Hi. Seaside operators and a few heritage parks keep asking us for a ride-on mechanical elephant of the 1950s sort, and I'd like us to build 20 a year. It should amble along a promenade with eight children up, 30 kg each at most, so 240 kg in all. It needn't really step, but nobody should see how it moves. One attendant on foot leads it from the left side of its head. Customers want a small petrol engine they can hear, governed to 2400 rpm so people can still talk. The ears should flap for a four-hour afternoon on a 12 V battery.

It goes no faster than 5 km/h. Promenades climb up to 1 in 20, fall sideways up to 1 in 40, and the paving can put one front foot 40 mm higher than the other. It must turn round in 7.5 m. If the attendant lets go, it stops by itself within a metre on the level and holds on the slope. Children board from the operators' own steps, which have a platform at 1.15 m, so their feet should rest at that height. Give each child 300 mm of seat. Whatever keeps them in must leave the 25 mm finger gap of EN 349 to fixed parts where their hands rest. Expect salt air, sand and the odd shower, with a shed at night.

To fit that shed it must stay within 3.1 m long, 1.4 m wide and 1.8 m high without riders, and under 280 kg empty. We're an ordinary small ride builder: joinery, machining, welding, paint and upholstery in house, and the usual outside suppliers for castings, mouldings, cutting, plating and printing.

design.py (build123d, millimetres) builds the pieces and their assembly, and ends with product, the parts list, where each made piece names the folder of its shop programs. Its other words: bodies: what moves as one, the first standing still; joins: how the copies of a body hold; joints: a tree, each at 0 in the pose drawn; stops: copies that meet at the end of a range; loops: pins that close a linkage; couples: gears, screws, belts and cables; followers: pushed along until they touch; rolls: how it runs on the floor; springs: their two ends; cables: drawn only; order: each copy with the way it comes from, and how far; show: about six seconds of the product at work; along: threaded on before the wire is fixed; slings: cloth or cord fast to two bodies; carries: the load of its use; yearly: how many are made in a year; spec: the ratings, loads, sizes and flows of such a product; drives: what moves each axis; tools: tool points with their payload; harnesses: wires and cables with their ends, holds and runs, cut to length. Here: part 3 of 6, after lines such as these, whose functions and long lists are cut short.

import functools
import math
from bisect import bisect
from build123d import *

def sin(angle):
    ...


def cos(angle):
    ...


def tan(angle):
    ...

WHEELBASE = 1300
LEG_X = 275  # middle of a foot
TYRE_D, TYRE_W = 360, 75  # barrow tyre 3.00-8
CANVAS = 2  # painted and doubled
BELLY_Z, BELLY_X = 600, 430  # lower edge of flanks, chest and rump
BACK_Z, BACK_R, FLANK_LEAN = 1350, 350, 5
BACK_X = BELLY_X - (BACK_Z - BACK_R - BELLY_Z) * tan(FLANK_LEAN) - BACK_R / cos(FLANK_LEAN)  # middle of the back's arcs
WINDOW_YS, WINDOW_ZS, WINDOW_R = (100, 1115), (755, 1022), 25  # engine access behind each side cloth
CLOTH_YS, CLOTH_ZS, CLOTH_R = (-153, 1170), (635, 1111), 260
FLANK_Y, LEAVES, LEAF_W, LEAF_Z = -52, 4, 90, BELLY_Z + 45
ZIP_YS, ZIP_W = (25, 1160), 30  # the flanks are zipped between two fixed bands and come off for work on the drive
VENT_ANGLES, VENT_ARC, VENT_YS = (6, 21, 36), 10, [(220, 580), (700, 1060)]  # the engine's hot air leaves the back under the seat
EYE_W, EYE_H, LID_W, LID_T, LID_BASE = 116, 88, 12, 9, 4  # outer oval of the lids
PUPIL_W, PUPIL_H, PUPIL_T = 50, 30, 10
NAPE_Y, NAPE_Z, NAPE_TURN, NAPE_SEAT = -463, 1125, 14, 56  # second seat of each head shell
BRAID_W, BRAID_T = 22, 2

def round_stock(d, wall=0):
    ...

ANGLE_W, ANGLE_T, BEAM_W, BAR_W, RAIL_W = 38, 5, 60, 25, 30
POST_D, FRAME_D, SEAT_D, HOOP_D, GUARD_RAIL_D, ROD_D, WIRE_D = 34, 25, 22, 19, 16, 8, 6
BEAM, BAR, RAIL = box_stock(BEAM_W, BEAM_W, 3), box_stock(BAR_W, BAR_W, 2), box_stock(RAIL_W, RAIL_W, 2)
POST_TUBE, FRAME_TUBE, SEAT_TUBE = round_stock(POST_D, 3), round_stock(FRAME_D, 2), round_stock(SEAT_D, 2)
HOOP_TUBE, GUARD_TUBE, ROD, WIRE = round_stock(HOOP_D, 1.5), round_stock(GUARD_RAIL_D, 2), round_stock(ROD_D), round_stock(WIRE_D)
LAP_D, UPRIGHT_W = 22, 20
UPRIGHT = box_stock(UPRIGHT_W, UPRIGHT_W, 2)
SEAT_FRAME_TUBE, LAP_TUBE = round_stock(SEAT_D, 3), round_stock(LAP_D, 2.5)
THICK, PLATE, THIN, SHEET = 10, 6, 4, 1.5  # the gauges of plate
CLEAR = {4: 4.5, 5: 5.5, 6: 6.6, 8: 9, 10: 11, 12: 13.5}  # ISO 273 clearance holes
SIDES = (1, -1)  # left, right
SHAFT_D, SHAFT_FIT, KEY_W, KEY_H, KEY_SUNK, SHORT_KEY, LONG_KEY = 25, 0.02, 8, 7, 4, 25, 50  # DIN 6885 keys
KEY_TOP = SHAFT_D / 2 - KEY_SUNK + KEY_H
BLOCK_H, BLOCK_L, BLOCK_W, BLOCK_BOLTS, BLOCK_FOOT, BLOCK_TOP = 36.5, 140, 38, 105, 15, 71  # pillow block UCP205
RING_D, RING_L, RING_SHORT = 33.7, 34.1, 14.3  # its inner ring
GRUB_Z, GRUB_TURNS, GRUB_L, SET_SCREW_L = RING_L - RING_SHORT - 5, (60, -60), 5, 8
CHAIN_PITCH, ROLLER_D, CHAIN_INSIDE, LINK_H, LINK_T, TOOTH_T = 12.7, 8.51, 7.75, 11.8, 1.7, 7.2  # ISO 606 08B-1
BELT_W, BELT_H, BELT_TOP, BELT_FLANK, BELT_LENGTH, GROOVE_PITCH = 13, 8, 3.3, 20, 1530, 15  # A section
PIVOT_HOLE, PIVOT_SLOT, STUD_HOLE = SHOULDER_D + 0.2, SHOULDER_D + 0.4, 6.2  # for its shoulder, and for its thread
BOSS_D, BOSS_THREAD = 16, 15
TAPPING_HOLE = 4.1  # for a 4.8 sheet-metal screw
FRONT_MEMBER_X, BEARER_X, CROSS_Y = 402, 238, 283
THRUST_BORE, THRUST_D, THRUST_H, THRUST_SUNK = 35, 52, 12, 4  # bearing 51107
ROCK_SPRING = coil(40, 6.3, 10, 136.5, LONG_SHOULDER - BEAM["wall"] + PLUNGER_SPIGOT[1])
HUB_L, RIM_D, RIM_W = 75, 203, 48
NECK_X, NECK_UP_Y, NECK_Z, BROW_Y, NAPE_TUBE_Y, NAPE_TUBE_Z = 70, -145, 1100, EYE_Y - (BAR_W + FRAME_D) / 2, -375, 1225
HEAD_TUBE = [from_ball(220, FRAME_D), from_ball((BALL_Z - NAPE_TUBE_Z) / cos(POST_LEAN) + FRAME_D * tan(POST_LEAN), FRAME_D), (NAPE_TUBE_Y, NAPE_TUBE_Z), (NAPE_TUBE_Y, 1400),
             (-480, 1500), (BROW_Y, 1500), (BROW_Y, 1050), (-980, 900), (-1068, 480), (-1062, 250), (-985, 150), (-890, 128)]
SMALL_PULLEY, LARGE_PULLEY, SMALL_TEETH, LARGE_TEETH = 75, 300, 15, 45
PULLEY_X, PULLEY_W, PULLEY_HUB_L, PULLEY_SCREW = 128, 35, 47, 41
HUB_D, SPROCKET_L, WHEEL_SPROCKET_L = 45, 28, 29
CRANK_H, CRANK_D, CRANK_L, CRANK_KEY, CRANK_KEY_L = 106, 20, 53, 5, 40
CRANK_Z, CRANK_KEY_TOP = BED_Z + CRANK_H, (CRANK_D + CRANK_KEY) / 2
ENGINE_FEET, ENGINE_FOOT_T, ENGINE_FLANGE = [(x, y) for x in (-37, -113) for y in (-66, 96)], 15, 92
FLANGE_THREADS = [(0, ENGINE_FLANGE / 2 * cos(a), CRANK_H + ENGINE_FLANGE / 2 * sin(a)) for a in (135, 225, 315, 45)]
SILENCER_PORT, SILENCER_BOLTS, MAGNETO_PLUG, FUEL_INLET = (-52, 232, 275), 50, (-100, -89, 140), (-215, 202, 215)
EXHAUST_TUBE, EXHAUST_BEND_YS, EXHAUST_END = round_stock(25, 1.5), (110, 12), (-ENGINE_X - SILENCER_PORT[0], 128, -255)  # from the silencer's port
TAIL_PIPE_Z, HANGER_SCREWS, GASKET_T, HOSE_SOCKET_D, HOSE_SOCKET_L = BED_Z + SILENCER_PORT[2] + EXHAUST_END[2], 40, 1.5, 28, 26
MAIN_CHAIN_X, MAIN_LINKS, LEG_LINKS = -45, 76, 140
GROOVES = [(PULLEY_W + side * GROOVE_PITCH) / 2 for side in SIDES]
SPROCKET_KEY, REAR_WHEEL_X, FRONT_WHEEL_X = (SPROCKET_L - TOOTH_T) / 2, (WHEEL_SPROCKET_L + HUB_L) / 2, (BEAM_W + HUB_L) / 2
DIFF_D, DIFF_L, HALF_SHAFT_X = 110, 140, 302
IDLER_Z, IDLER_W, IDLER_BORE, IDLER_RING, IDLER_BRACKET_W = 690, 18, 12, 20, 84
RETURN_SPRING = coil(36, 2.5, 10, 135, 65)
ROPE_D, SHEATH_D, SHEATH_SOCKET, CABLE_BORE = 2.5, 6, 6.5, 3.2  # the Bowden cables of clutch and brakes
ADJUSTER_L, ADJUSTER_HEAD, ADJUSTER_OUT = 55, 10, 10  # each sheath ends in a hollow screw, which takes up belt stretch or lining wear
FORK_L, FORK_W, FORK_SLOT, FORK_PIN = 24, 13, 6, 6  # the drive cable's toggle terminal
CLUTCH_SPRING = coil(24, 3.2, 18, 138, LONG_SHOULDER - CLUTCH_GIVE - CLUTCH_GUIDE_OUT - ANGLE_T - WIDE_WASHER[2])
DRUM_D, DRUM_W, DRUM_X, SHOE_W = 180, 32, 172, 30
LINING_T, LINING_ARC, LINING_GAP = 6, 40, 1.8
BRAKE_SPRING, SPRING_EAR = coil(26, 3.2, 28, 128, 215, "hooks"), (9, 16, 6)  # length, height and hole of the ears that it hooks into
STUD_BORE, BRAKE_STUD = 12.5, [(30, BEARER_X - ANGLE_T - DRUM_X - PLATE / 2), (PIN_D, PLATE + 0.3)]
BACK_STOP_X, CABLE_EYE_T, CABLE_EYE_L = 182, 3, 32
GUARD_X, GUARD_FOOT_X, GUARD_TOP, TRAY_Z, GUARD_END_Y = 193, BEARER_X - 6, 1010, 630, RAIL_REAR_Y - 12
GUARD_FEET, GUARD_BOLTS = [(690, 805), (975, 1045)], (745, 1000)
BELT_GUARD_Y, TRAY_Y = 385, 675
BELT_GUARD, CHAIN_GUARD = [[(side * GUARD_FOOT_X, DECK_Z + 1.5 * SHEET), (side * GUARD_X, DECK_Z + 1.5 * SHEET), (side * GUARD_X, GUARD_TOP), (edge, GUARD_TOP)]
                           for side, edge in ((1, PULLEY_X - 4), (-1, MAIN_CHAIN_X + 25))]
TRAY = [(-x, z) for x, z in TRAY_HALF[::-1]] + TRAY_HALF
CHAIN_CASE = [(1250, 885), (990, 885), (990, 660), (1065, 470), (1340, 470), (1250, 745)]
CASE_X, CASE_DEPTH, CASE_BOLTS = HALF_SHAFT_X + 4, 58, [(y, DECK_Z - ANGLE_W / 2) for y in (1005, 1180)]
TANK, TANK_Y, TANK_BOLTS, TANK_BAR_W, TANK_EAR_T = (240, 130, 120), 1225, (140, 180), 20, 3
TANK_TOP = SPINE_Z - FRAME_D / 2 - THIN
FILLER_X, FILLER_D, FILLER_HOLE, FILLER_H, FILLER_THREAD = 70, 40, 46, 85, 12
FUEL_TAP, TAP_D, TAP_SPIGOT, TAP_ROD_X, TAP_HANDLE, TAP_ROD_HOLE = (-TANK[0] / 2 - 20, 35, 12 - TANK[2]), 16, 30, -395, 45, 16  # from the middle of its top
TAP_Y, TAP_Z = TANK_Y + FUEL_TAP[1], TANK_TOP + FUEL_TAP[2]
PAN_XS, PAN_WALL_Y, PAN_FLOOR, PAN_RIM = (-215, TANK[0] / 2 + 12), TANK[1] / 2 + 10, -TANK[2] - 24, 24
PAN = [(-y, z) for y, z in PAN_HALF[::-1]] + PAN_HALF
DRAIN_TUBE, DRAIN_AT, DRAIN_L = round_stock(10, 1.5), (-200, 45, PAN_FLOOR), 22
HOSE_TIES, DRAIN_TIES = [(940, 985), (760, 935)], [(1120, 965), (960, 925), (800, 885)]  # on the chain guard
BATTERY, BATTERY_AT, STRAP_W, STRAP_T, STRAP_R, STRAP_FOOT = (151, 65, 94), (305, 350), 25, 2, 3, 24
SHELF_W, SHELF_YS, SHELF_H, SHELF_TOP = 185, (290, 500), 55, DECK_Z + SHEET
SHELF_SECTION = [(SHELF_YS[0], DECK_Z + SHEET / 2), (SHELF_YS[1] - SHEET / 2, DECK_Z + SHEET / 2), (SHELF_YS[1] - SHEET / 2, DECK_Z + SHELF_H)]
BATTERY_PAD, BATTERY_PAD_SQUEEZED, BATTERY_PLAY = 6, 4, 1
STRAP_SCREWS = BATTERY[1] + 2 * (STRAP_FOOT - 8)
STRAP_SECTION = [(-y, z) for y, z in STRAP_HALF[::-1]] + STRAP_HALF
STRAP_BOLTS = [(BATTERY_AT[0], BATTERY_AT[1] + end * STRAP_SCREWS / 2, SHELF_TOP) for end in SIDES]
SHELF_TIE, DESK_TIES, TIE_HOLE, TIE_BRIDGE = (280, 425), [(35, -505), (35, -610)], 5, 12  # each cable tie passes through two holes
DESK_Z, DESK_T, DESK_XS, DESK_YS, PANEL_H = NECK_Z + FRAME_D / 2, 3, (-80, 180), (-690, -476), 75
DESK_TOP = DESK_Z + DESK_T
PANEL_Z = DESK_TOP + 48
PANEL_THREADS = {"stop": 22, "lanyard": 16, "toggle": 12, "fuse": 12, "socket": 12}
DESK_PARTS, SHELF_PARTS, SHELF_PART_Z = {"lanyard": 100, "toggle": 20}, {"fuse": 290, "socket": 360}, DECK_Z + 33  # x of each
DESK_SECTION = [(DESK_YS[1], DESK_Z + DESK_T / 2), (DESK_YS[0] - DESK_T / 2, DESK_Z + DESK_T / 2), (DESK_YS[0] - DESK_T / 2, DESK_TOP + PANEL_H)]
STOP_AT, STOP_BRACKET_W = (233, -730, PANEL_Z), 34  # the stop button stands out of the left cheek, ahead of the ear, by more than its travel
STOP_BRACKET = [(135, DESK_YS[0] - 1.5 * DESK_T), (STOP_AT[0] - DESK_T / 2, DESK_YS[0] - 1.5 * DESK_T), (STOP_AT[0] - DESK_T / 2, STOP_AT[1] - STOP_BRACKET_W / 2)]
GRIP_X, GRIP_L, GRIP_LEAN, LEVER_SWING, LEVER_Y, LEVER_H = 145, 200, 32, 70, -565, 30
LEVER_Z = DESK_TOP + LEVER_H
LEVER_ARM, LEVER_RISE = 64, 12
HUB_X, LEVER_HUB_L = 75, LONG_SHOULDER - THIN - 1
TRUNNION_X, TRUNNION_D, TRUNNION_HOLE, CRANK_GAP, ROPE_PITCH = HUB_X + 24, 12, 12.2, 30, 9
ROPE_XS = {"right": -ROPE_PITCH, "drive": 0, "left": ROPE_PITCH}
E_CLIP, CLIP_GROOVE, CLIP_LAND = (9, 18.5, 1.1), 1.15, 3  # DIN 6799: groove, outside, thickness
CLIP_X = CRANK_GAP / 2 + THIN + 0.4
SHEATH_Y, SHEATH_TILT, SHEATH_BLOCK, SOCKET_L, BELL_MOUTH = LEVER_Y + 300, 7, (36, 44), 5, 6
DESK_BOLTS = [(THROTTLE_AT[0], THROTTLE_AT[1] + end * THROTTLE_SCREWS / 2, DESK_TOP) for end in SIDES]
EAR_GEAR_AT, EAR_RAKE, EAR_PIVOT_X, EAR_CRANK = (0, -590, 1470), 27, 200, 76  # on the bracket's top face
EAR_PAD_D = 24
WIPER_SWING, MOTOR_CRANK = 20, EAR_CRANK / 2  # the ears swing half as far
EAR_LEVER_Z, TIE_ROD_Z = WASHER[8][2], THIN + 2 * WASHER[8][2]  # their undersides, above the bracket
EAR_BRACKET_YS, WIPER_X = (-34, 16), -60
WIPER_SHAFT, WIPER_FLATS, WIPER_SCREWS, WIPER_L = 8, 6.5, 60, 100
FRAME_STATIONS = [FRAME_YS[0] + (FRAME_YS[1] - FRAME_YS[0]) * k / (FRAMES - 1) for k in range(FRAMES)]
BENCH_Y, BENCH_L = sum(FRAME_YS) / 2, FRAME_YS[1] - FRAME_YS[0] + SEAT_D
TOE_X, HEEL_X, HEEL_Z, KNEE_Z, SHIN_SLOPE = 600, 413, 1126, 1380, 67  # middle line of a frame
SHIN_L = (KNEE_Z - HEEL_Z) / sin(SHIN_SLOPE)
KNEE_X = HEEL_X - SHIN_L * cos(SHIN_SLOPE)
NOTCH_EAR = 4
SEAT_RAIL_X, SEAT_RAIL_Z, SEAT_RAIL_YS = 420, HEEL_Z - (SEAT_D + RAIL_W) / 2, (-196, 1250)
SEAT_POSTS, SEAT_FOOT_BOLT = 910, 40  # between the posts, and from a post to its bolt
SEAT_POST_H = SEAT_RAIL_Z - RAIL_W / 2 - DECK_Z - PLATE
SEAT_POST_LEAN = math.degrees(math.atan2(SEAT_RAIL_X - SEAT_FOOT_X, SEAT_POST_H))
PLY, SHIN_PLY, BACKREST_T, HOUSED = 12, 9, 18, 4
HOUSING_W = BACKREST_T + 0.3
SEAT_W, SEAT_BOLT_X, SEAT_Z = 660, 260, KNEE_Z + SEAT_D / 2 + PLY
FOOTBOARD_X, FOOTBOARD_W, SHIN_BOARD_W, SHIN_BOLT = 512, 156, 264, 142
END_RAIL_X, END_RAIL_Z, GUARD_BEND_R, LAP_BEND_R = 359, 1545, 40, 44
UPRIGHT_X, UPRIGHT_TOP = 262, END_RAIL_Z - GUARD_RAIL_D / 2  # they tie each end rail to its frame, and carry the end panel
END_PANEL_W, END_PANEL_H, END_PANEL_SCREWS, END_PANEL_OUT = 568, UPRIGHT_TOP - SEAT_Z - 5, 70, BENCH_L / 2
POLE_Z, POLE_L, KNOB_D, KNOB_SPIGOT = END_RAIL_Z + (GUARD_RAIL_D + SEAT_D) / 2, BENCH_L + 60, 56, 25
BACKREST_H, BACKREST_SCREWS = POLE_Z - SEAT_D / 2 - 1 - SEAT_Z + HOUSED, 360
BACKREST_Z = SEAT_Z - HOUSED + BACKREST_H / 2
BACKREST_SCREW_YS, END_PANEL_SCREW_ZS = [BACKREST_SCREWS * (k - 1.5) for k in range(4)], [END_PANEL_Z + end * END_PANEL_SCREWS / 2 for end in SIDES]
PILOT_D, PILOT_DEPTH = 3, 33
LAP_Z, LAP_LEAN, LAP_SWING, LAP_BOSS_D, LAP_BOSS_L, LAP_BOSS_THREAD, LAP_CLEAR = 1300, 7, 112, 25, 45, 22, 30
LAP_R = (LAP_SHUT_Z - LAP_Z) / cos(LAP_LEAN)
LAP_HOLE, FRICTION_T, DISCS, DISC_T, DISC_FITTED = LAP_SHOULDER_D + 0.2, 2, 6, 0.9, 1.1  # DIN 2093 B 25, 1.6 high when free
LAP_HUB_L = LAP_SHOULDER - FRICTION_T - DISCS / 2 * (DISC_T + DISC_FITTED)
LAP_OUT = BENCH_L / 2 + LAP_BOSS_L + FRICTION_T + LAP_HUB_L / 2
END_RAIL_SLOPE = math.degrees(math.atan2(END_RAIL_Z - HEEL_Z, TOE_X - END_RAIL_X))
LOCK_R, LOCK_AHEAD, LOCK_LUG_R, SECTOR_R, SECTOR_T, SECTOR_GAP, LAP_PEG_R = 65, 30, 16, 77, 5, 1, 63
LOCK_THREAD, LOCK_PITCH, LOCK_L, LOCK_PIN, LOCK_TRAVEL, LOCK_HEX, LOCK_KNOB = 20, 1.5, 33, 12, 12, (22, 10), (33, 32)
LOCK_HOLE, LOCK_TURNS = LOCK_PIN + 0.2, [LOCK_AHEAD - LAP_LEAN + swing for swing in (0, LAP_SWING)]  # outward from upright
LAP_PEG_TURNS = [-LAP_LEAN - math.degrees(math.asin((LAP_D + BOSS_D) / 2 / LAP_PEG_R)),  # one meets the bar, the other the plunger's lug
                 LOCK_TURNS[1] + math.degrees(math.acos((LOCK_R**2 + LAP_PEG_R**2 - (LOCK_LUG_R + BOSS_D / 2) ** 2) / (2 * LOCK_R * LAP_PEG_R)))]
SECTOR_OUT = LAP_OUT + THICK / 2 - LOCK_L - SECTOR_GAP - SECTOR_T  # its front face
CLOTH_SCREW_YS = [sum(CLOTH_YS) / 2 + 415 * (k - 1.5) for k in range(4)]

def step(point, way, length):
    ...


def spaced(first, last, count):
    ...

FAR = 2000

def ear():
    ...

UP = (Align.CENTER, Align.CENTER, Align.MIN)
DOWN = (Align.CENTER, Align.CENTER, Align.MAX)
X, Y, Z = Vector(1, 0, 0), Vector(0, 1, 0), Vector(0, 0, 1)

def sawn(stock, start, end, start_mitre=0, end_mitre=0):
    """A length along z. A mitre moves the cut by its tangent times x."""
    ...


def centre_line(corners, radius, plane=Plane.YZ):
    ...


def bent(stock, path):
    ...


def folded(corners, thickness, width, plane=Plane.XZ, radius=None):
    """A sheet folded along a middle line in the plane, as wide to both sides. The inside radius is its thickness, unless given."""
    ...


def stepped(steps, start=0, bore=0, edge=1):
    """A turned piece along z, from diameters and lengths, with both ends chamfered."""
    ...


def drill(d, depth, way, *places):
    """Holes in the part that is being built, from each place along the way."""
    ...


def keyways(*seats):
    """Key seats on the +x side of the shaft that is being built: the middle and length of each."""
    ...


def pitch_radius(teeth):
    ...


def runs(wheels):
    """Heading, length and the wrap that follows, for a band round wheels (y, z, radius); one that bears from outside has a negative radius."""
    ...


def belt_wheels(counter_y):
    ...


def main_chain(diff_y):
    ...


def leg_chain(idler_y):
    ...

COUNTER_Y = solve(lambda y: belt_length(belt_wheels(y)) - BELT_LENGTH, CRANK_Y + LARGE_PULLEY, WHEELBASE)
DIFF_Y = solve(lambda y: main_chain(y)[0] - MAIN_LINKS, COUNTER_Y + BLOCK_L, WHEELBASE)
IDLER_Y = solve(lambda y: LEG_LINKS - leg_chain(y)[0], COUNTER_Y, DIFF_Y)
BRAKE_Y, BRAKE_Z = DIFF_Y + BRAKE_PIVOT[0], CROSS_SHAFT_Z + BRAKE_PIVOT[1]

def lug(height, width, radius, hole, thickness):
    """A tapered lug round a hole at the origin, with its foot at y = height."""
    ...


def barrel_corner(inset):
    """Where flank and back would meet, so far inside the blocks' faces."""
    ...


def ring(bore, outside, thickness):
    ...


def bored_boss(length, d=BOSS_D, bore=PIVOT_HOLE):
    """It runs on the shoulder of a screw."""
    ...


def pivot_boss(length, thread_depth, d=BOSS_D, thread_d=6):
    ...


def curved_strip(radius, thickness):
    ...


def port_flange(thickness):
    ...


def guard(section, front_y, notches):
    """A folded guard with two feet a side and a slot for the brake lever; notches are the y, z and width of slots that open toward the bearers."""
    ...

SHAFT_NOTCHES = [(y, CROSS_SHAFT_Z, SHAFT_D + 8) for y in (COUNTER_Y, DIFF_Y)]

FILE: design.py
def make_belt_guard():
    return guard(BELT_GUARD, BELT_GUARD_Y, SHAFT_NOTCHES)


def make_chain_guard():
    with BuildPart() as sheet:
        add(guard(CHAIN_GUARD, GUARD_FEET[0][0], SHAFT_NOTCHES))
        drill(6, SHEET, X, *[(-GUARD_X - SHEET / 2, y, z + end * 9) for y, z in HOSE_TIES + DRAIN_TIES for end in SIDES])  # for the hoses' ties
    return sheet.part


def make_under_tray():
    with BuildPart() as sheet:
        add(guard(TRAY, TRAY_Y, []))
        drill(BRAKE_STUD[0][0] + 2, 2 * BEARER_X, X, (-BEARER_X, BRAKE_Y, BRAKE_Z))
    return sheet.part


def chain_case(side):
    """Its outer face lies on z = 0."""
    corners = [Vector(-side * y, z) for y, z in CHAIN_CASE]
    with BuildPart() as case:
        with BuildSketch():
            Polygon(*corners[::-side], align=None)
        extrude(amount=SHEET, dir=Z)
        for start, end in zip(corners, corners[1:4]):
            out = side * Z.cross(end - start).normalized()
            rim = [(-SHEET, SHEET / 2), (1.5 * SHEET, SHEET / 2), (1.5 * SHEET, CASE_DEPTH)]
            add(folded(rim, SHEET, (end - start).length - 4 * SHEET, Plane((start + end) / 2, out, out.cross(Z))))
        drill(CLEAR[6], SHEET, Z, *[(-side * y, z, 0) for y, z in CASE_BOLTS])
    return case.part


def make_chain_case_left():
    return chain_case(1)


def make_chain_case_right():
    return chain_case(-1)


def make_tank_bar():
    return board(TANK_BOLTS[0] + 2 * TANK_BAR_W, TANK_BAR_W, THIN, [(side * TANK_BOLTS[0] / 2, 0, 0) for side in SIDES], CLEAR[6])


def make_drip_pan():
    """It hangs on the tank's bolts; beside the tap its walls are only a rim."""
    with BuildPart() as pan:
        add(folded(PAN, SHEET, PAN_XS[1] - PAN_XS[0], Plane.YZ.offset(sum(PAN_XS) / 2)))
        with BuildSketch(Plane.XZ):
            with Locations((-TANK[0] / 2, PAN_FLOOR + PAN_RIM)):
                RectangleRounded(TANK[0], TANK[0], 10, align=(Align.MAX, Align.MIN))
        extrude(amount=TANK[1], both=True, mode=Mode.SUBTRACT)
        with GridLocations(*TANK_BOLTS, 2, 2):
            Hole(CLEAR[6] / 2, TANK_EAR_T + SHEET)
        drill(DRAIN_TUBE["d"] - 2 * DRAIN_TUBE["wall"], SHEET, Z, DRAIN_AT)
    return pan.part


def make_pan_end():
    with BuildPart() as end:
        with BuildSketch():
            RectangleRounded(2 * PAN_WALL_Y + SHEET, PAN_RIM, SHEET, align=(Align.CENTER, Align.MIN))
        extrude(amount=SHEET)
    return end.part


def make_drain_stub():
    return sawn(DRAIN_TUBE, -DRAIN_L, 0)


def on_tap_rod(radius):
    """Where the rod crosses an arc of the back."""
    return Vector(-BACK_X - math.sqrt(radius**2 - (TAP_Z - BACK_Z + BACK_R) ** 2), TAP_Y, TAP_Z)


def make_tap_rod_lug():
    return lug(WHEELBASE - HOOP_D / 2 - TAP_Y, 18, 8, CLEAR[6], THIN)


def make_filler_collar():
    """It grips the neck, and keeps spilt petrol out of the body."""
    return ring(FILLER_D - 0.6, FILLER_D + 32, 2)


# ---------------------------------------------------------------- controls and ear gear
def make_control_desk():
    with BuildPart() as desk:
        add(folded(DESK_SECTION, DESK_T, DESK_XS[1] - DESK_XS[0], Plane.YZ.offset(sum(DESK_XS) / 2)))
        for name, x in DESK_PARTS.items():
            drill(PANEL_THREADS[name] + 0.4, DESK_T, -Y, (x, DESK_YS[0], PANEL_Z))
        drill(CLEAR[5], DESK_T, -Z, *DESK_BOLTS)
        drill(TIE_HOLE, DESK_T, -Z, *[(x + side * TIE_BRIDGE / 2, y, DESK_TOP) for x, y in DESK_TIES for side in SIDES])
    return desk.part


def make_desk_bar():
    """It carries the desk under the lever's outer lug."""
    return sawn(BAR, NECK_X + FRAME_D / 2, DESK_XS[1])


def make_stop_bracket():
    with BuildPart() as bracket:
        add(folded(STOP_BRACKET, DESK_T, STOP_BRACKET_W, Plane.XY))
        drill(PANEL_THREADS["stop"] + 0.4, DESK_T, -X, (*STOP_AT[:2], 0))
    return bracket.part


def make_battery_shelf():
    with BuildPart() as shelf:
        add(folded(SHELF_SECTION, SHEET, SHELF_W, Plane.YZ.offset(BATTERY_AT[0])))
        for name, x in SHELF_PARTS.items():
            drill(PANEL_THREADS[name] + 0.4, SHEET, -Y, (x, SHELF_YS[1], SHELF_PART_Z))
        drill(CLEAR[5], SHEET, -Z, *STRAP_BOLTS)
        drill(TIE_HOLE, SHEET, -Z, *[(SHELF_TIE[0], SHELF_TIE[1] + end * TIE_BRIDGE / 2, SHELF_TOP) for end in SIDES])
    return shelf.part


def make_steering_bar():
    """The lever's hub passes through its foot."""
    with BuildPart() as bar:
        add(sawn(FRAME_TUBE, -BOSS_D, GRIP_L))
        drill(BOSS_D, FRAME_D, X, (-FRAME_D / 2, 0, 0))
    return bar.part


def make_lever_lug():
    return lug(LEVER_H, 44, 12, STUD_HOLE, THIN)


def make_outer_lever_lug():
    return lug(LEVER_H, 44, 12, PIVOT_HOLE, THIN)


def make_lever_hub():
    return bored_boss(LEVER_HUB_L)


def make_drive_lever():
    """A crank on the grip's hub; x runs to the rear. Its toe meets the desk when the belts are tight, its heel when they are slack."""
    eye = Vector(-LEVER_ARM, 0).rotate(Axis.Z, -LEVER_RISE)
    heel = [Vector(y, -LEVER_H).rotate(Axis.Z, LEVER_SWING) for y in (22, 40)]
    with BuildPart() as lever:
        with BuildSketch() as outline:
            Polygon((-60, -LEVER_H), (-40, -LEVER_H), (10, -15), *heel, (0, 16), eye + (-6, 17), eye + (-17, -2), align=None)
            fillet(outline.vertices(), 4)
            Circle(BOSS_D / 2, mode=Mode.SUBTRACT)
            with Locations(eye):
                Circle(TRUNNION_HOLE / 2, mode=Mode.SUBTRACT)
        extrude(amount=THIN)
    return lever.part

def make_trunnion():
    half = CLIP_X + CLIP_GROOVE + CLIP_LAND
    with BuildPart() as pin:
        add(stepped([(TRUNNION_D, 2 * half)], -half, edge=0.5))
        with Locations((0, 0, CLIP_X), (0, 0, -CLIP_X - CLIP_GROOVE)):
            add(ring(*E_CLIP[:2], CLIP_GROOVE), mode=Mode.SUBTRACT)
        drill(CABLE_BORE, TRUNNION_D, X, *[(-TRUNNION_D / 2, 0, x) for x in ROPE_XS.values()])
    return pin.part


def make_sheath_strut():
    """It stands back from the nape bar, under the ropes."""
    return sawn(UPRIGHT, NAPE_Y + BAR_W / 2, SHEATH_Y - (LEVER_Z - NAPE_Z) * tan(SHEATH_TILT), 0, SHEATH_TILT)


def make_sheath_block():
    """The ropes leave it on z = 0; y runs down."""
    with BuildPart() as block:
        with BuildSketch():
            with Locations((0, (LEVER_Z - NAPE_Z) / 2)):
                RectangleRounded(*SHEATH_BLOCK, 5)
        extrude(amount=THICK)
        with Locations(*[Plane((x, 0, 0), z_dir=-Z) for x in ROPE_XS.values()]):
            CounterSinkHole(CABLE_BORE / 2, BELL_MOUTH / 2, THICK, 90)
        drill(SHEATH_SOCKET, SOCKET_L, -Z, *[(x, 0, THICK) for x in ROPE_XS.values()])
        with Locations(*[(x, 0, THICK - SOCKET_L) for x in ROPE_XS.values()]):
            Cone(0, SHEATH_SOCKET / 2, SHEATH_SOCKET / 2 / tan(59), align=DOWN, mode=Mode.SUBTRACT)  # the drill's point
    return block.part


def make_battery_stop():
    return sawn(ROD, -BATTERY[1] / 3, BATTERY[1] / 3)


def make_battery_pad():
    return board(STRAP_W, BATTERY[1] - 10, BATTERY_PAD)


def make_battery_strap():
    with BuildPart() as strap:
        add(folded(STRAP_SECTION, STRAP_T, STRAP_W, Plane.YZ, STRAP_R))
        drill(CLEAR[5], STRAP_T, Z, *[(0, end * STRAP_SCREWS / 2, 0) for end in SIDES])
    return strap.part


EAR_GEAR = Plane(EAR_GEAR_AT, X, (0, sin(EAR_RAKE), cos(EAR_RAKE))).location  # y runs to the rear


def make_ear_bracket():
    front, rear = EAR_BRACKET_YS
    half = [(60, front), (EAR_PIVOT_X + 11, -11), (EAR_PIVOT_X + 11, 11), (100, rear)]
    with BuildPart() as bracket:
        with BuildSketch() as outline:
            Polygon(*half, *[(-x, y) for x, y in half[::-1]], align=None)
            fillet(outline.vertices(), 8)
            with Locations((WIPER_X, 0)):
                Circle(WIPER_SHAFT / 2 + 2, mode=Mode.SUBTRACT)
                with GridLocations(WIPER_SCREWS, 0, 2, 1):
                    Circle(CLEAR[5] / 2, mode=Mode.SUBTRACT)
            with GridLocations(2 * EAR_PIVOT_X, 0, 2, 1):
                Circle(STUD_HOLE / 2, mode=Mode.SUBTRACT)
        extrude(amount=THIN)
    return bracket.part


def make_ear_gusset():
    """It hangs the bracket under the head tube; x runs to the rear."""
    top = HEAD_TUBE[4][1] - FRAME_D / 2 - EAR_GEAR_AT[2]
    front, rear = [Vector(y, 0).rotate(Axis.Z, -EAR_RAKE) for y in EAR_BRACKET_YS]
    with BuildPart() as gusset:
        with BuildSketch():
            Polygon(front, rear, (rear.X + 10, top), (front.X - 10, top), (front.X - 10, front.Y), align=None)
        extrude(amount=PLATE)
    return gusset.part


def on_ear(y, z):
    """The inside of the left ear, at that y and z of the ear gear."""
    line = Axis((EAR_GEAR * Pos(0, y, z)).position, X)
    return min((point for point, _ in ear().find_intersection_points(line)), key=lambda point: point.X)


def ear_seat(side=1):
    """The plane in which the ear lies at the lever's tip; it looks outward."""
    half = EAR_PAD_D / 4
    points = [on_ear(EAR_CRANK + y, EAR_LEVER_Z + THIN / 2 + z) for y, z in ((0, 0), (half, 0), (-half, 0), (0, half), (0, -half))]
    middle, rear, front, top, foot = [Vector(side * x, y, z) for x, y, z in points]
    return Plane(middle, z_dir=side * (rear - front).cross(top - foot))


def make_ear_pad():
    with BuildPart() as pad:
        Cylinder(EAR_PAD_D / 2, SHEET, align=UP)
    return pad.part


def make_ear_lever():
    """A gooseneck about the origin: the tie rod works its elbow, and its tip carries the ear's top edge on a pad."""
    half, pad = 7, ear_seat().offset(-SHEET)
    tip = [(min(Axis((EAR_GEAR * Pos(0, y, z)).position, X).intersect(pad).X for z in (EAR_LEVER_Z, EAR_LEVER_Z + THIN)) - EAR_PIVOT_X, y) for y in (EAR_CRANK - half, EAR_CRANK + half)]
    with BuildPart() as lever:
        with BuildSketch() as outline:
            Polygon((-10, -11), (10, -11), (10, EAR_CRANK - half), *tip, (20, EAR_CRANK + half), (-10, EAR_CRANK + 12), align=None)
            fillet(outline.vertices(), 2)
            Circle(PIVOT_HOLE / 2, mode=Mode.SUBTRACT)
            with Locations((0, EAR_CRANK)):
                Circle(STUD_HOLE / 2, mode=Mode.SUBTRACT)
        extrude(amount=THIN)
    return lever.part


def make_motor_arm():
    with BuildPart() as arm:
        with BuildSketch() as outline:
            with Locations((0, MOTOR_CRANK / 2)):
                SlotCenterToCenter(MOTOR_CRANK, 20, rotation=90)
            with Locations((0, MOTOR_CRANK)):
                Circle(STUD_HOLE / 2, mode=Mode.SUBTRACT)
            with BuildSketch(mode=Mode.SUBTRACT):  # on the two flats of the motor's shaft
                Circle(WIPER_SHAFT / 2 + 0.1)
                Rectangle(WIPER_FLATS + 0.1, 2 * WIPER_SHAFT, mode=Mode.INTERSECT)
        extrude(outline.sketch, THIN)
    return arm.part


def make_tie_rod():
    tab = EAR_CRANK - MOTOR_CRANK
    with BuildPart() as rod:
        with BuildSketch():
            SlotCenterToCenter(2 * EAR_PIVOT_X, 20)
            with Locations((WIPER_X, -tab)):
                Rectangle(24, tab, align=(Align.CENTER, Align.MIN))
                Circle(12)
                SlotCenterToCenter(3, PIVOT_SLOT, rotation=90, mode=Mode.SUBTRACT)  # for the motor arm's pin
            with GridLocations(2 * EAR_PIVOT_X, 0, 2, 1):
                Circle(PIVOT_HOLE / 2, mode=Mode.SUBTRACT)
        extrude(amount=THIN)
    return rod.part


# ---------------------------------------------------------------- seat unit
def make_seat_rail():
    with BuildPart() as rail:
        add(sawn(RAIL, *SEAT_RAIL_YS))
        drill(TAPPING_HOLE, RAIL["wall"], -X, *[(RAIL_W / 2, 0, y) for y in CLOTH_SCREW_YS])
    return rail.part


def make_seat_post():
    return sawn(RAIL, 0, SEAT_POST_H / cos(SEAT_POST_LEAN), SEAT_POST_LEAN, SEAT_POST_LEAN)


def make_seat_foot():
    with BuildPart() as foot:
        with BuildSketch():
            with Locations((0, SEAT_FOOT_BOLT / 2 - 2)):
                RectangleRounded(ANGLE_W, SEAT_FOOT_BOLT + ANGLE_W, 5)
            with Locations((0, SEAT_FOOT_BOLT)):
                Circle(CLEAR[10] / 2 + 0.5, mode=Mode.SUBTRACT)
        extrude(amount=PLATE)
    return foot.part


def frame_tube(start, end, start_mitre, end_mitre, *bolts):
    with BuildPart() as tube:
        add(sawn(SEAT_FRAME_TUBE, start, end, start_mitre, end_mitre))
        drill(CLEAR[6], SEAT_D, -X, *[(SEAT_D / 2, 0, z) for z in bolts])
    return tube.part


def make_foot_tube():
    with BuildPart() as tube:
        add(frame_tube(NOTCH_EAR, TOE_X - HEEL_X, 0, -SHIN_SLOPE / 2, TOE_X - FOOTBOARD_X))
        drill(SEAT_D, 2 * SEAT_D, Y, (0, -SEAT_D, 0))  # notched to the edge tube
    return tube.part


def make_shin_tube():
    return frame_tube(0, SHIN_L, SHIN_SLOPE / 2, SHIN_SLOPE / 2, SHIN_BOLT)


def make_top_tube():
    return frame_tube(-KNEE_X, KNEE_X, -SHIN_SLOPE / 2, SHIN_SLOPE / 2, -SEAT_BOLT_X, SEAT_BOLT_X)


def make_edge_tube():
    return sawn(SEAT_TUBE, -BENCH_L / 2, BENCH_L / 2)


def end_rail_line():
    foot = (TOE_X + SEAT_D * cos(END_RAIL_SLOPE), HEEL_Z - SEAT_D * sin(END_RAIL_SLOPE))
    return centre_line([(-foot[0], foot[1]), (-END_RAIL_X, END_RAIL_Z), (END_RAIL_X, END_RAIL_Z), foot], GUARD_BEND_R, Plane.XZ)


def make_end_rail():
    return bent(GUARD_TUBE, end_rail_line())


def make_rail_upright():
    with BuildPart() as post:
        add(sawn(UPRIGHT, KNEE_Z - SEAT_D / 2, UPRIGHT_TOP))
        drill(CLEAR[6], UPRIGHT_W, Y, *[(0, -UPRIGHT_W / 2, z) for z in END_PANEL_SCREW_ZS])
    return post.part


def make_back_pole():
    return sawn(SEAT_TUBE, -POLE_L / 2, POLE_L / 2)


def make_pole_knob():
    with BuildPart() as knob:
        add(stepped([(SEAT_D - 2 * SEAT_TUBE["wall"] - 0.2, KNOB_SPIGOT), (SEAT_D + 4, KNOB_D / 2)], -KNOB_SPIGOT))
        with Locations((0, 0, KNOB_D / 2)):
            Sphere(KNOB_D / 2)
    return knob.part


def make_lap_bar_boss():
    return pivot_boss(LAP_BOSS_L, LAP_BOSS_THREAD, LAP_BOSS_D, 10)


def lap_bar_line():
    return centre_line([(-LAP_OUT, 2 * NOTCH_EAR), (-LAP_OUT, LAP_R), (LAP_OUT, LAP_R), (LAP_OUT, 2 * NOTCH_EAR)], LAP_BEND_R)


def make_lap_bar():
    with BuildPart() as bar:
        add(bent(LAP_TUBE, lap_bar_line()))
        drill(LAP_BOSS_D, 2 * (LAP_OUT + LAP_D), Y, (0, -LAP_OUT - LAP_D, 0))  # notched to its hubs
    return bar.part


def make_lap_bar_hub():
    return bored_boss(LAP_HUB_L, LAP_BOSS_D, LAP_HOLE)


def make_lock_lug():
    return lug(LOCK_R * sin(LOCK_AHEAD) - LAP_D / 2, 40, LOCK_LUG_R, LOCK_THREAD, THICK)


def make_lap_bar_sector():
    """It is welded on the rear boss; x runs outward and y up."""
    with BuildPart() as sector:
        with BuildSketch() as outline:
            Circle(SECTOR_R)
            Polygon((0, 0), *[(2 * SECTOR_R * sin(turn), 2 * SECTOR_R * cos(turn)) for turn in spaced(LAP_PEG_TURNS[1] + 13, LAP_PEG_TURNS[0] - 13, 4)], align=None, mode=Mode.INTERSECT)
            fillet(outline.vertices().filter_by(lambda corner: abs(corner.Y) > SECTOR_R / 2), 10)
            Circle(LAP_BOSS_D / 2 + 7)
            Circle(LAP_BOSS_D / 2 + 0.1, mode=Mode.SUBTRACT)
            for radius, turns, d in ((LOCK_R, LOCK_TURNS, LOCK_HOLE), (LAP_PEG_R, LAP_PEG_TURNS, BOSS_D)):
                with Locations(*[(radius * sin(turn), radius * cos(turn)) for turn in turns]):
                    Circle(d / 2, mode=Mode.SUBTRACT)
        extrude(amount=SECTOR_T)
    return sector.part


def make_lap_bar_peg():
    return sawn(round_stock(BOSS_D), 0, LAP_OUT + THICK / 2 - SECTOR_OUT)


def board(width, length, thickness, holes=(), d=CLEAR[6] + 0.4):
    with BuildPart() as panel:
        with BuildSketch():
            RectangleRounded(width, length, 6)
        extrude(amount=thickness)
        if holes:
            drill(d, thickness, Z, *holes)
    return panel.part


def make_seat_board():
    with BuildPart() as seat:
        add(board(SEAT_W, BENCH_L, PLY, [(side * SEAT_BOLT_X, y - BENCH_Y, 0) for side in SIDES for y in FRAME_STATIONS]))
        with Locations((0, 0, PLY)):
            Box(HOUSING_W, BENCH_L, HOUSED, align=DOWN, mode=Mode.SUBTRACT)  # housing for the backrest
        drill(CLEAR[4], PLY, Z, *[(0, y, 0) for y in BACKREST_SCREW_YS])
    return seat.part


def make_shin_board():
    return board(SHIN_BOARD_W, BENCH_L, SHIN_PLY, [(0, y - BENCH_Y, 0) for y in FRAME_STATIONS])


def make_footboard():
    return board(FOOTBOARD_W, BENCH_L, PLY, [(0, y - BENCH_Y, 0) for y in FRAME_STATIONS])


def make_backrest():
    """It lies flat, with its lower edge toward -x."""
    length = 2 * (END_PANEL_OUT - PLY)
    with BuildPart() as backrest:
        add(board(BACKREST_H, length, BACKREST_T))
        drill(PILOT_D, PILOT_DEPTH, X, *[(-BACKREST_H / 2, y, BACKREST_T / 2) for y in BACKREST_SCREW_YS])
        for end in SIDES:
            drill(PILOT_D, PILOT_DEPTH, -end * Y, *[(z - BACKREST_Z, end * length / 2, BACKREST_T / 2) for z in END_PANEL_SCREW_ZS])
    return backrest.part


def make_end_panel():
    with BuildPart() as panel:
        add(board(END_PANEL_H, END_PANEL_W, PLY, [(end * END_PANEL_SCREWS / 2, side * UPRIGHT_X, 0) for side in SIDES for end in SIDES]))
        drill(CLEAR[4], PLY, Z, *[(end * END_PANEL_SCREWS / 2, 0, 0) for end in SIDES])
    return panel.part


# ---------------------------------------------------------------- flat cloths and eyes
def flank_section(inset=-CANVAS / 2, hem_z=BELLY_Z + 0.1):
    x, z = barrel_corner(inset)
    hem = (x + (z - hem_z) * tan(FLANK_LEAN), hem_z)
    return [(-hem[0], hem[1]), (-x, z), (x, z), hem]


def flank_band(front, rear):
    return folded(flank_section(), CANVAS, rear - front, Plane.XZ.offset(-(front + rear) / 2), BACK_R)


def make_front_band():
    return flank_band(FLANK_Y, ZIP_YS[0] - ZIP_W / 2)


def make_rear_band():
    rod = on_tap_rod(BACK_R + CANVAS / 2)
    with BuildPart() as band:
        add(flank_band(ZIP_YS[1] + ZIP_W / 2, WHEELBASE))
        drill(FILLER_HOLE, FILLER_H, Z, (FILLER_X, TANK_Y, TANK_TOP))
        with Locations(Plane(rod, z_dir=rod - (-BACK_X, TAP_Y, BACK_Z - BACK_R))):
            Hole(TAP_ROD_HOLE / 2, 2 * CANVAS)
    return band.part


def make_flank_zip():
    """Both tapes, closed; teeth and slider are left off"""
    return flank_band(-ZIP_W / 2, ZIP_W / 2)


def make_flank_cover():
    with BuildPart() as cover:
        add(flank_band(ZIP_YS[0] + ZIP_W / 2, ZIP_YS[1] - ZIP_W / 2))
        with BuildSketch(Plane.YZ):
            with Locations((WINDOW_YS[0], WINDOW_ZS[0])):
                RectangleRounded(WINDOW_YS[1] - WINDOW_YS[0], WINDOW_ZS[1] - WINDOW_ZS[0], WINDOW_R, align=Align.MIN)
        extrude(amount=BELLY_X, both=True, mode=Mode.SUBTRACT)
        for start, end in VENT_YS:
            with BuildSketch(Plane.XZ.offset(-end)):
                for side in SIDES:
                    with Locations((side * BACK_X, BACK_Z - BACK_R)):
                        for a in VENT_ANGLES:
                            corners = [(BACK_R - 20, a), (BACK_R - 20, a + VENT_ARC), (BACK_R + 20, a + VENT_ARC), (BACK_R + 20, a)]
                            Polygon(*[(side * r * sin(turn), r * cos(turn)) for r, turn in corners[::side]], align=None)
            extrude(amount=end - start, mode=Mode.SUBTRACT)
    return cover.part


def make_bellows_leaf():
    with BuildPart() as leaf:
        with BuildSketch():
            for inset, mode in ((-CANVAS, Mode.ADD), (LEAF_W - CANVAS, Mode.SUBTRACT)):
                with BuildSketch(mode=mode) as section:
                    Polygon(*flank_section(inset, LEAF_Z)[::-1], align=None)
                    fillet(section.vertices().group_by(Axis.Y)[-1], BACK_R - inset)
        extrude(amount=CANVAS)
    return leaf.part


def cloth_outline(inset):
    """The middle of its top edge is the origin."""
    with BuildSketch() as outline:
        Rectangle(CLOTH_YS[1] - CLOTH_YS[0] - 2 * inset, CLOTH_ZS[1] - CLOTH_ZS[0] - inset, align=(Align.CENTER, Align.MAX))
        fillet(outline.vertices().group_by(Axis.Y)[0], CLOTH_R - inset)
    return outline.sketch


def make_side_cloth():
    with BuildPart() as cloth:
        extrude(cloth_outline(0), CANVAS)
        drill(CLEAR[5], CANVAS, Z, *[(y - sum(CLOTH_YS) / 2, SEAT_RAIL_Z - CLOTH_ZS[1], 0) for y in CLOTH_SCREW_YS])
    return cloth.part


def make_cloth_braid():
    with BuildPart() as braid:
        extrude(cloth_outline(0) - cloth_outline(BRAID_W), BRAID_T)
    return braid.part


def make_eyelids():
    with BuildPart() as lids:
        with BuildSketch():
            Ellipse(EYE_W / 2, EYE_H / 2)
        extrude(amount=LID_BASE)
        for half_w, half_h in ((EYE_W / 2 - 1, EYE_H / 2 - 1), (PUPIL_W / 2 + LID_W + 1, PUPIL_H / 2 + LID_W + 1)):
            for foot, crest, mode in ((0, LID_W / 3, Mode.ADD), (LID_W, 2 * LID_W / 3, Mode.SUBTRACT)):
                for z, inset in ((LID_BASE, foot), (LID_T, crest)):
                    with BuildSketch(Plane.XY.offset(z)):
                        Ellipse(half_w - inset, half_h - inset)
                loft(mode=mode)
        with BuildSketch():
            Ellipse(PUPIL_W / 2 + 0.2, PUPIL_H / 2 + 0.2)
        extrude(amount=LID_T, mode=Mode.SUBTRACT)
    return lids.part


def make_eye():
    with BuildPart() as eye:
        with BuildSketch():
            Ellipse(PUPIL_W / 2, PUPIL_H / 2)
        extrude(amount=PUPIL_T)
        fillet(eye.edges().group_by(Axis.Z)[-1], PUPIL_T - 1)
    return eye.part


# ---------------------------------------------------------------- bought units, to their makers' sizes
def make_engine():
    """Its feet lie on z = 0, its flange on x = 0, and its cylinder leans to +y."""
    along_cylinder = Plane((-65, 0, CRANK_H), x_dir=X, z_dir=(0, cos(25), sin(25)))
    with BuildPart() as engine:
        with Locations((-67, 0, 14)):
            Box(120, 150, 170, align=UP)  # crankcase
        fillet(engine.edges().filter_by(Axis.X), 18)
        with Locations((-67, -63, 14)):
            Box(120, 30, 38, align=UP, mode=Mode.SUBTRACT)  # room for the nuts
        with BuildSketch():
            with Locations((-75, 15)):
                Rectangle(104, 192)
            with Locations(*ENGINE_FEET):
                SlotOverall(14, 9, rotation=90, mode=Mode.SUBTRACT)
        extrude(amount=ENGINE_FOOT_T)
        with Locations(along_cylinder):
            Cylinder(42, 145, align=UP)
            with Locations(*[(0, 0, 84 + 8 * k) for k in range(8)]):
                Box(106, 104, 2.5)  # cooling fins
            with Locations((0, 0, 157)):
                Box(100, 92, 28)  # head
            with Locations((0, 0, 184)):
                Box(86, 66, 27)  # valve cover
        with Locations((-45, 150, 180), (-105, 135, 180)):
            Cylinder(15, 55, align=UP)  # exhaust and inlet pipes
        with Locations(SILENCER_PORT):
            Box(94, 120, 90, align=(Align.CENTER, Align.MAX, Align.CENTER))
        fillet(engine.faces().sort_by(Axis.Z)[-1].edges(), 12)
        drill(22, 30, -Y, SILENCER_PORT)
        drill(6, 14, -Y, *[step(SILENCER_PORT, X, side * SILENCER_BOLTS / 2) for side in SIDES])
        with Locations(*[(-5, 172, 250 + 12 * k) for k in range(5)]):
            Box(6, 80, 5, mode=Mode.SUBTRACT)  # louvres
        with Locations(Plane((0, 0, CRANK_H), z_dir=-X)):
            Cylinder(62, 8, align=UP)
        drill(8, 18, -X, *FLANGE_THREADS)
        drill(CRANK_D + 0.2, 28.2, -X, (0, 0, CRANK_H))
        with Locations(Location((-40, -65, 72), (60, 0, 0))):
            Cylinder(13, 45, align=UP)  # oil filler
        with Locations(MAGNETO_PLUG):
            Box(26, 16, 16, align=(Align.CENTER, Align.MIN, Align.CENTER))  # stop and earth tags
    return engine.part


def make_engine_cowl():
    with BuildPart() as cowl:
        for grow, deep, mode in ((0, 78, Mode.ADD), (-2, 76, Mode.SUBTRACT)):
            with BuildSketch(Plane.YZ.offset(-127)):
                with Locations((0, CRANK_H)):
                    Circle(98 + grow)
                    Rectangle(165 + grow, 130 + 2 * grow, rotation=25, align=(Align.MIN, Align.CENTER))  # leads air to the cylinder
            extrude(amount=-deep, mode=mode)
        with Locations(Location((-205, 0, CRANK_H), (0, -90, 0))):
            Cylinder(80, 45, align=UP)  # rope starter
            with PolarLocations(54, 12):
                with Locations((0, 0, 45)):
                    Box(34, 9, 12, mode=Mode.SUBTRACT)
        with Locations((-228, -60, CRANK_H + 75)):
            Box(16, 40, 16)  # its handle
        with Locations((-160, 155, 283)):
            Box(112, 130, 96)  # air cleaner
        fillet(cowl.faces().sort_by(Axis.Z)[-1].edges(), 14)
        with Locations((-165, 165, 218)):
            Box(44, 106, 40)  # carburettor
        with Locations(Plane(FUEL_INLET, z_dir=X)):
            Cylinder(3.5, 30, align=UP)
    return cowl.part


def make_exhaust_gasket():
    return port_flange(GASKET_T)


def make_exhaust_clamp():
    """A slit end socket of the hose, with its band and bolt; the pipe's mouth lies on z = 0."""
    with BuildPart() as clamp:
        Cylinder(HOSE_SOCKET_D / 2, HOSE_SOCKET_L, align=DOWN)
        with Locations((0, 0, -HOSE_SOCKET_L / 2)):
            Cylinder(HOSE_SOCKET_D / 2 + 1, 18)
            with Locations((0, HOSE_SOCKET_D / 2 + 3, 0)):
                Box(20, 14, 18)
        with Locations(Plane((0, HOSE_SOCKET_D / 2 + 5, -HOSE_SOCKET_L / 2), z_dir=X)):
            Cylinder(2.5, 36)
            add(Pos(0, 0, 16) * hexagon(8, 4))
        Hole(EXHAUST_TUBE["d"] / 2, FAR)
    return clamp.part


def make_fuel_tank():
    """The middle of its top is the origin."""
    with BuildPart() as tank:
        with BuildSketch():
            RectangleRounded(*TANK[:2], 18)
        extrude(amount=-TANK[2])
        fillet(tank.faces().sort_by(Axis.Z)[0].edges(), 5)
        with BuildSketch():
            with GridLocations(TANK_BOLTS[0], 0, 2, 1):
                SlotCenterToCenter(TANK_BOLTS[1], TANK_BAR_W, rotation=90)  # straps
            with GridLocations(*TANK_BOLTS, 2, 2):
                Circle(CLEAR[6] / 2, mode=Mode.SUBTRACT)
        extrude(amount=-TANK_EAR_T)
        with Locations((FILLER_X, 0, 0)):
            Cylinder(FILLER_D / 2, FILLER_H, align=UP)
        drill(FILLER_D - 6, FILLER_H, Z, (FILLER_X, 0, 0))
        with Locations(Plane((-TANK[0] / 2, *FUEL_TAP[1:]), z_dir=-X)):
            Cylinder(6, TAP_D, align=UP)
        with Locations(Plane(FUEL_TAP, z_dir=-X)):
            Cylinder(TAP_D / 2, 24)  # tap
        with Locations(Plane(FUEL_TAP, z_dir=-Y)):
            Cylinder(3.5, TAP_SPIGOT, align=UP)
        drill(WIRE_D + 0.1, TAP_D, -X, FUEL_TAP)
    return tank.part


def make_tap_rod():
    """Its handle hangs down when the tap is open."""
    return bent(WIRE, centre_line([(FUEL_TAP[0], 0), (TAP_ROD_X, 0), (TAP_ROD_X, -TAP_HANDLE)], 10, Plane.XZ))


def make_filler_cap():
    with BuildPart() as cap:
        add(stepped([(FILLER_D + 12, FILLER_THREAD + 6)], -FILLER_THREAD, edge=2))
        drill(FILLER_D, FILLER_THREAD, -Z, (0, 0, 0))
    return cap.part


def make_crankshaft():
    with BuildPart() as shaft:
        add(stepped([(CRANK_D, CRANK_L + 28)], -28))
        with Locations((CRANK_D / 2, 0, CRANK_L)):
            Box(CRANK_KEY, CRANK_KEY, CRANK_KEY_L, align=DOWN, mode=Mode.SUBTRACT)
    return shaft.part


def hub_bore(d=SHAFT_D, key_w=KEY_W, key_top=KEY_TOP, screw_z=None):
    """Bore and keyway of the hub that is being built, with an M6 thread over the key."""
    Hole(d / 2, FAR)
    Box(key_top + 0.3, key_w, FAR, align=(Align.MIN, Align.CENTER, Align.CENTER), mode=Mode.SUBTRACT)
    if screw_z:
        drill(6, HUB_D / 2 + 1, X, (0, 0, screw_z))


def belt_section(radius, middle, depth=BELT_H):
    low = BELT_W / 2 - depth * tan(BELT_FLANK)
    return [(radius + BELT_TOP, middle - BELT_W / 2), (radius + BELT_TOP, middle + BELT_W / 2), (radius + BELT_TOP - depth, middle + low), (radius + BELT_TOP - depth, middle - low)]


def pulley(pitch_d, *bore):
    rim = pitch_d / 2 - 17
    with BuildPart() as wheel:
        with BuildSketch(Plane.XZ):
            Rectangle(pitch_d / 2 + BELT_TOP, PULLEY_W, align=Align.MIN)
            Rectangle(HUB_D / 2, PULLEY_HUB_L, align=Align.MIN)
            for middle in GROOVES:
                Polygon(*belt_section(pitch_d / 2, middle, 13), align=None, mode=Mode.SUBTRACT)
            if rim > HUB_D:
                with Locations((HUB_D / 2, 0), (HUB_D / 2, PULLEY_W / 2 + 4)):
                    Rectangle(rim - HUB_D / 2, PULLEY_W / 2 - 4, align=Align.MIN, mode=Mode.SUBTRACT)  # leaves the web
        revolve(axis=Axis.Z)
        if rim > HUB_D:
            with PolarLocations(0.62 * rim, 6):
                Hole(0.23 * rim, FAR)
        hub_bore(*bore, screw_z=PULLEY_SCREW)
    return wheel.part


def make_engine_pulley():
    return pulley(SMALL_PULLEY, CRANK_D, CRANK_KEY, CRANK_KEY_TOP)


def make_large_pulley():
    return pulley(LARGE_PULLEY)


def make_brake_drum():
    """A flat-belt pulley with a straight rim."""
    with BuildPart() as drum:
        with BuildSketch(Plane.XZ):
            Rectangle(HUB_D / 2, PULLEY_HUB_L, align=Align.MIN)
            with Locations((0, DRUM_W / 2)):
                Rectangle(DRUM_D / 2, 7, align=(Align.MIN, Align.CENTER))
            with Locations((DRUM_D / 2, 0)):
                Rectangle(6, DRUM_W, align=(Align.MAX, Align.MIN))
        revolve(axis=Axis.Z)
        with PolarLocations(0.3 * DRUM_D, 6):
            Hole(0.12 * DRUM_D, FAR)
        hub_bore(screw_z=PULLEY_SCREW)
    return drum.part


def make_v_belt():
    wheels = belt_wheels(COUNTER_Y)
    on = lambda wheel, heading: (wheel[0] + wheel[2] * sin(heading), wheel[1] - wheel[2] * cos(heading))
    with BuildPart() as belt:
        with BuildLine() as path:
            for (heading, _, wrap), leaves, meets in zip(runs(wheels), wheels, wheels[::-1]):
                run = Line(on(leaves, heading), on(meets, heading))
                ThreePointArc(*[on(meets, heading + share * wrap) for share in (0, 0.5, 1)])
        with BuildSketch(Plane(run @ 0, x_dir=(run % 0).cross(Z), z_dir=run % 0)):
            Polygon(*belt_section(0, 0), align=None)
        sweep(path=path.wire())
    return belt.part


def sprocket_plate(teeth):
    """A tooth gap points along +x."""
    radius, seat, flank = pitch_radius(teeth), 0.505 * ROLLER_D + 0.1, 20 + 180 / teeth
    heel = Vector(radius - seat * sin(flank), seat * cos(flank))
    tip = heel + Vector(cos(flank), sin(flank)) * 0.42 * CHAIN_PITCH
    flip = lambda p: Vector(p.X, -p.Y)
    with BuildPart() as plate:
        with BuildSketch():
            with BuildLine():
                for k in range(teeth):
                    turned = lambda p, more=0: p.rotate(Axis.Z, 360 * (k + more) / teeth)
                    ThreePointArc(turned(flip(heel)), turned(Vector(radius - seat, 0)), turned(heel))
                    Polyline(turned(heel), turned(tip), turned(flip(tip), 1), turned(flip(heel), 1))
            make_face()
        extrude(amount=TOOTH_T / 2, both=True)
    return plate.part


def make_small_sprocket():
    with BuildPart() as sprocket:
        add(sprocket_plate(SMALL_TEETH))
        Cylinder(HUB_D / 2, SPROCKET_L - TOOTH_T / 2, align=UP)
        hub_bore(screw_z=SPROCKET_L / 2)
    return sprocket.part


def make_wheel_sprocket():
    with BuildPart() as sprocket:
        add(sprocket_plate(LARGE_TEETH))
        Cylinder(HUB_D / 2 + 5, WHEEL_SPROCKET_L)
        hub_bore()
    return sprocket.part


def make_idler_sprocket():
    with BuildPart() as idler:
        add(sprocket_plate(SMALL_TEETH))
        Cylinder(20, 12)
        Hole(IDLER_RING / 2 + 0.05, FAR)
    return idler.part


def make_idler_ring():
    return stepped([(IDLER_RING, IDLER_W)], -IDLER_W / 2, bore=IDLER_BORE, edge=0.3)


def chain(rollers):
    plates = []
    for k, (a, b) in enumerate(zip(rollers, rollers[1:] + rollers[:1])):
        place = Location((Vector(a) + Vector(b)) / 2, math.degrees(math.atan2(b[1] - a[1], b[0] - a[0])))
        plates += [place * Pos(0, 0, side * (CHAIN_INSIDE / 2 + (k % 2 + 0.5) * LINK_T)) for side in SIDES]
    with BuildPart() as link_plate:
        with BuildSketch():
            SlotCenterToCenter(CHAIN_PITCH, LINK_H)
        extrude(amount=LINK_T / 2 - 0.05, both=True)
    with BuildPart() as loop:
        with Locations(*rollers):
            Cylinder(ROLLER_D / 2, CHAIN_INSIDE + 3 * LINK_T)
        with Locations(*plates):
            add(link_plate.part, clean=False)
    return loop.part


def make_main_chain():
    return chain(main_chain(DIFF_Y)[1])


def make_leg_chain():
    return chain(leg_chain(IDLER_Y)[1])


def make_differential():
    with BuildPart() as case:
        Cylinder(DIFF_D / 2, -2 * MAIN_CHAIN_X + TOOTH_T)
        chamfer(case.edges().group_by(Axis.Z)[-1], 16)
        Cylinder(DIFF_D / 2 + 12, 12)  # the halves' flanges
        with PolarLocations(DIFF_D / 2 + 5, 6):
            Cylinder(4.5, 24)  # their bolts
        Cylinder(HUB_D / 2, DIFF_L)
        add(Pos(0, 0, MAIN_CHAIN_X) * sprocket_plate(LARGE_TEETH))
        Hole(SHAFT_D / 2 + 0.03, FAR)
    return case.part


def make_half_shaft():
    with BuildPart() as shaft:
        add(stepped([(SHAFT_D - SHAFT_FIT, HALF_SHAFT_X - 1)], 1))
        keyways((LEG_X + SPROCKET_KEY, SHORT_KEY), (DRUM_X + (DRUM_W - PULLEY_HUB_L) / 2, LONG_KEY))
    return shaft.part

def make_pillow_block():
    """The shaft is the z axis, and the foot lies toward -y."""
    boss = BLOCK_TOP - BLOCK_H
    with BuildPart() as block:
        with BuildSketch(Plane((0, -BLOCK_H, 0), x_dir=X, z_dir=Y)):
            RectangleRounded(BLOCK_L, BLOCK_W, 11)
            with GridLocations(BLOCK_BOLTS, 0, 2, 1):
                SlotOverall(18, 13, mode=Mode.SUBTRACT)
        extrude(amount=BLOCK_FOOT)
        with BuildSketch():
            Circle(boss)
            Polygon((-boss - 4, 5 - BLOCK_H), (boss + 4, 5 - BLOCK_H), (boss - 1, 5), (1 - boss, 5), align=None)
        extrude(amount=13.5, both=True)
        with Locations(Plane((0, 0, 0), z_dir=(sin(30), cos(30), 0))):
            Cylinder(3, boss + 7, align=UP)  # grease nipple
        for side in SIDES:
            drill(48, BLOCK_W, side * Z, (0, 0, side * 8.5))  # down to the seals
        Hole(RING_D / 2 + 0.05, FAR)
    return block.part


def make_bearing_ring():
    """The pillow block's inner ring, tapped for two grub screws at its long end."""
    with BuildPart() as inner:
        add(stepped([(RING_D, RING_L)], -RING_SHORT, bore=SHAFT_D, edge=0.6))
        for turn in GRUB_TURNS:
            drill(6, RING_D, (cos(turn), sin(turn), 0), (0, 0, GRUB_Z))
    return inner.part


def make_tyre():
    with BuildPart() as tyre:
        with BuildSketch(Plane.XZ):
            with Locations((TYRE_D / 2 - TYRE_W / 2, 0)):
                Circle(TYRE_W / 2)
                with PolarLocations(TYRE_W / 2, 4, -39, 104):
                    Rectangle(5, 3, mode=Mode.SUBTRACT)  # ribbed tread
            with Locations((RIM_D / 2, 0)):
                Rectangle(24, 2 * TYRE_W, mode=Mode.SUBTRACT)
                Rectangle(20, RIM_W, align=(Align.MIN, Align.CENTER))  # beads
        revolve(axis=Axis.Z)
    return tyre.part


def make_rear_tyre():
    return make_tyre()


def rim(hub_d, hub_l):
    with BuildPart() as wheel:
        with BuildSketch(Plane.XZ):
            half = [(0, hub_l / 2), (hub_d / 2, hub_l / 2), (hub_d / 2, 2), (RIM_D / 2 - 2, 2), (RIM_D / 2 - 2, RIM_W / 2 + 2), (RIM_D / 2 + 11, RIM_W / 2 + 2), (RIM_D / 2 + 11, RIM_W / 2), (RIM_D / 2, RIM_W / 2)]
            Polygon(*[(r, -z) for r, z in half], *half[::-1], align=None)
        revolve(axis=Axis.Z)
        with Locations(Plane((RIM_D / 2 - 1.5, 0, 12), z_dir=-X)):
            Cylinder(4, 26, align=UP)  # valve
    return wheel.part


def make_front_rim():
    with BuildPart() as wheel:
        add(rim(52, HUB_L - 4))
        Hole(16.05, FAR)
    return wheel.part


def make_wheel_bearings():
    """Both inner rings, and the distance tube between them."""
    return stepped([(32, HUB_L)], -HUB_L / 2, bore=SHAFT_D, edge=0.3)


def make_rear_rim():
    with BuildPart() as wheel:
        add(rim(40, HUB_L))
        hub_bore()
    return wheel.part


def make_thrust_race():
    """Housing washer and ball cage."""
    with BuildPart() as race:
        Cylinder(THRUST_D / 2, 4.2, align=UP)
        Cylinder(THRUST_D / 2 - 1, THRUST_H - 4.2, align=UP)
        Hole(THRUST_BORE / 2 + 1, FAR)
    return race.part


def make_thrust_washer():
    return stepped([(THRUST_D - 0.2, 4.2)], bore=THRUST_BORE, edge=0.6)


def coiled(spring):
    """The room that its coils and hooks take"""
    return ring(spring["outer"] - 2 * spring["wire"], spring["outer"], spring["fitted_length"])


def make_return_spring():
    return coiled(RETURN_SPRING)


def make_clutch_spring():
    return coiled(CLUTCH_SPRING)


def make_brake_spring():
    return coiled(BRAKE_SPRING)


def make_rocking_spring():
    return coiled(ROCK_SPRING)


def make_cable_terminal():
    """The fork of a toggle, with its pin; it is screwed onto the clutch rod."""
    with BuildPart() as fork:
        Box(FORK_W, FORK_W, FORK_L + 7, align=UP)
        chamfer(fork.edges().filter_by(Axis.X).group_by(Axis.Z)[-1], 3)
        with Locations((0, 0, FORK_L - 10)):
            Box(FORK_SLOT, FORK_W, FORK_L, align=UP, mode=Mode.SUBTRACT)
        drill(6, FORK_L - 10, Z, (0, 0, 0))
        with Locations(Plane((0, 0, FORK_L), z_dir=X)):
            Cylinder(FORK_PIN / 2, FORK_W + 4)
    return fork.part


def make_terminal_eye():
    """The toggle's eye, swaged onto the drive cable."""
    with BuildPart() as eye:
        Cylinder(6.5, FORK_SLOT - 0.3)
        with Locations(Plane.YZ):
            Cylinder(2.7, CABLE_EYE_L, align=UP)
        Hole(FORK_PIN / 2 + 0.1, FAR)
    return eye.part


def make_cable_eye():
    with BuildPart() as eye:
        Cylinder(7, CABLE_EYE_T, align=UP)
        Box(12, 4, CABLE_EYE_T, align=(Align.MIN, Align.CENTER, Align.MIN))
        with Locations(Plane((CABLE_EYE_L, 0, CABLE_EYE_T), z_dir=-X)):
            Cylinder(2.75, CABLE_EYE_L - 10, align=UP)
        Hole(CLEAR[6] / 2, FAR)
    return eye.part


def make_cable_adjuster():
    with BuildPart() as adjuster:
        add(hexagon(10, ADJUSTER_HEAD))
        Cylinder(3, ADJUSTER_L, align=DOWN)
        Hole(CABLE_BORE / 2, FAR)
        drill(SHEATH_SOCKET, ADJUSTER_HEAD - 3, -Z, (0, 0, ADJUSTER_HEAD))
    return adjuster.part


def make_brake_lining():
    return curved_strip(DRUM_D / 2, LINING_T)
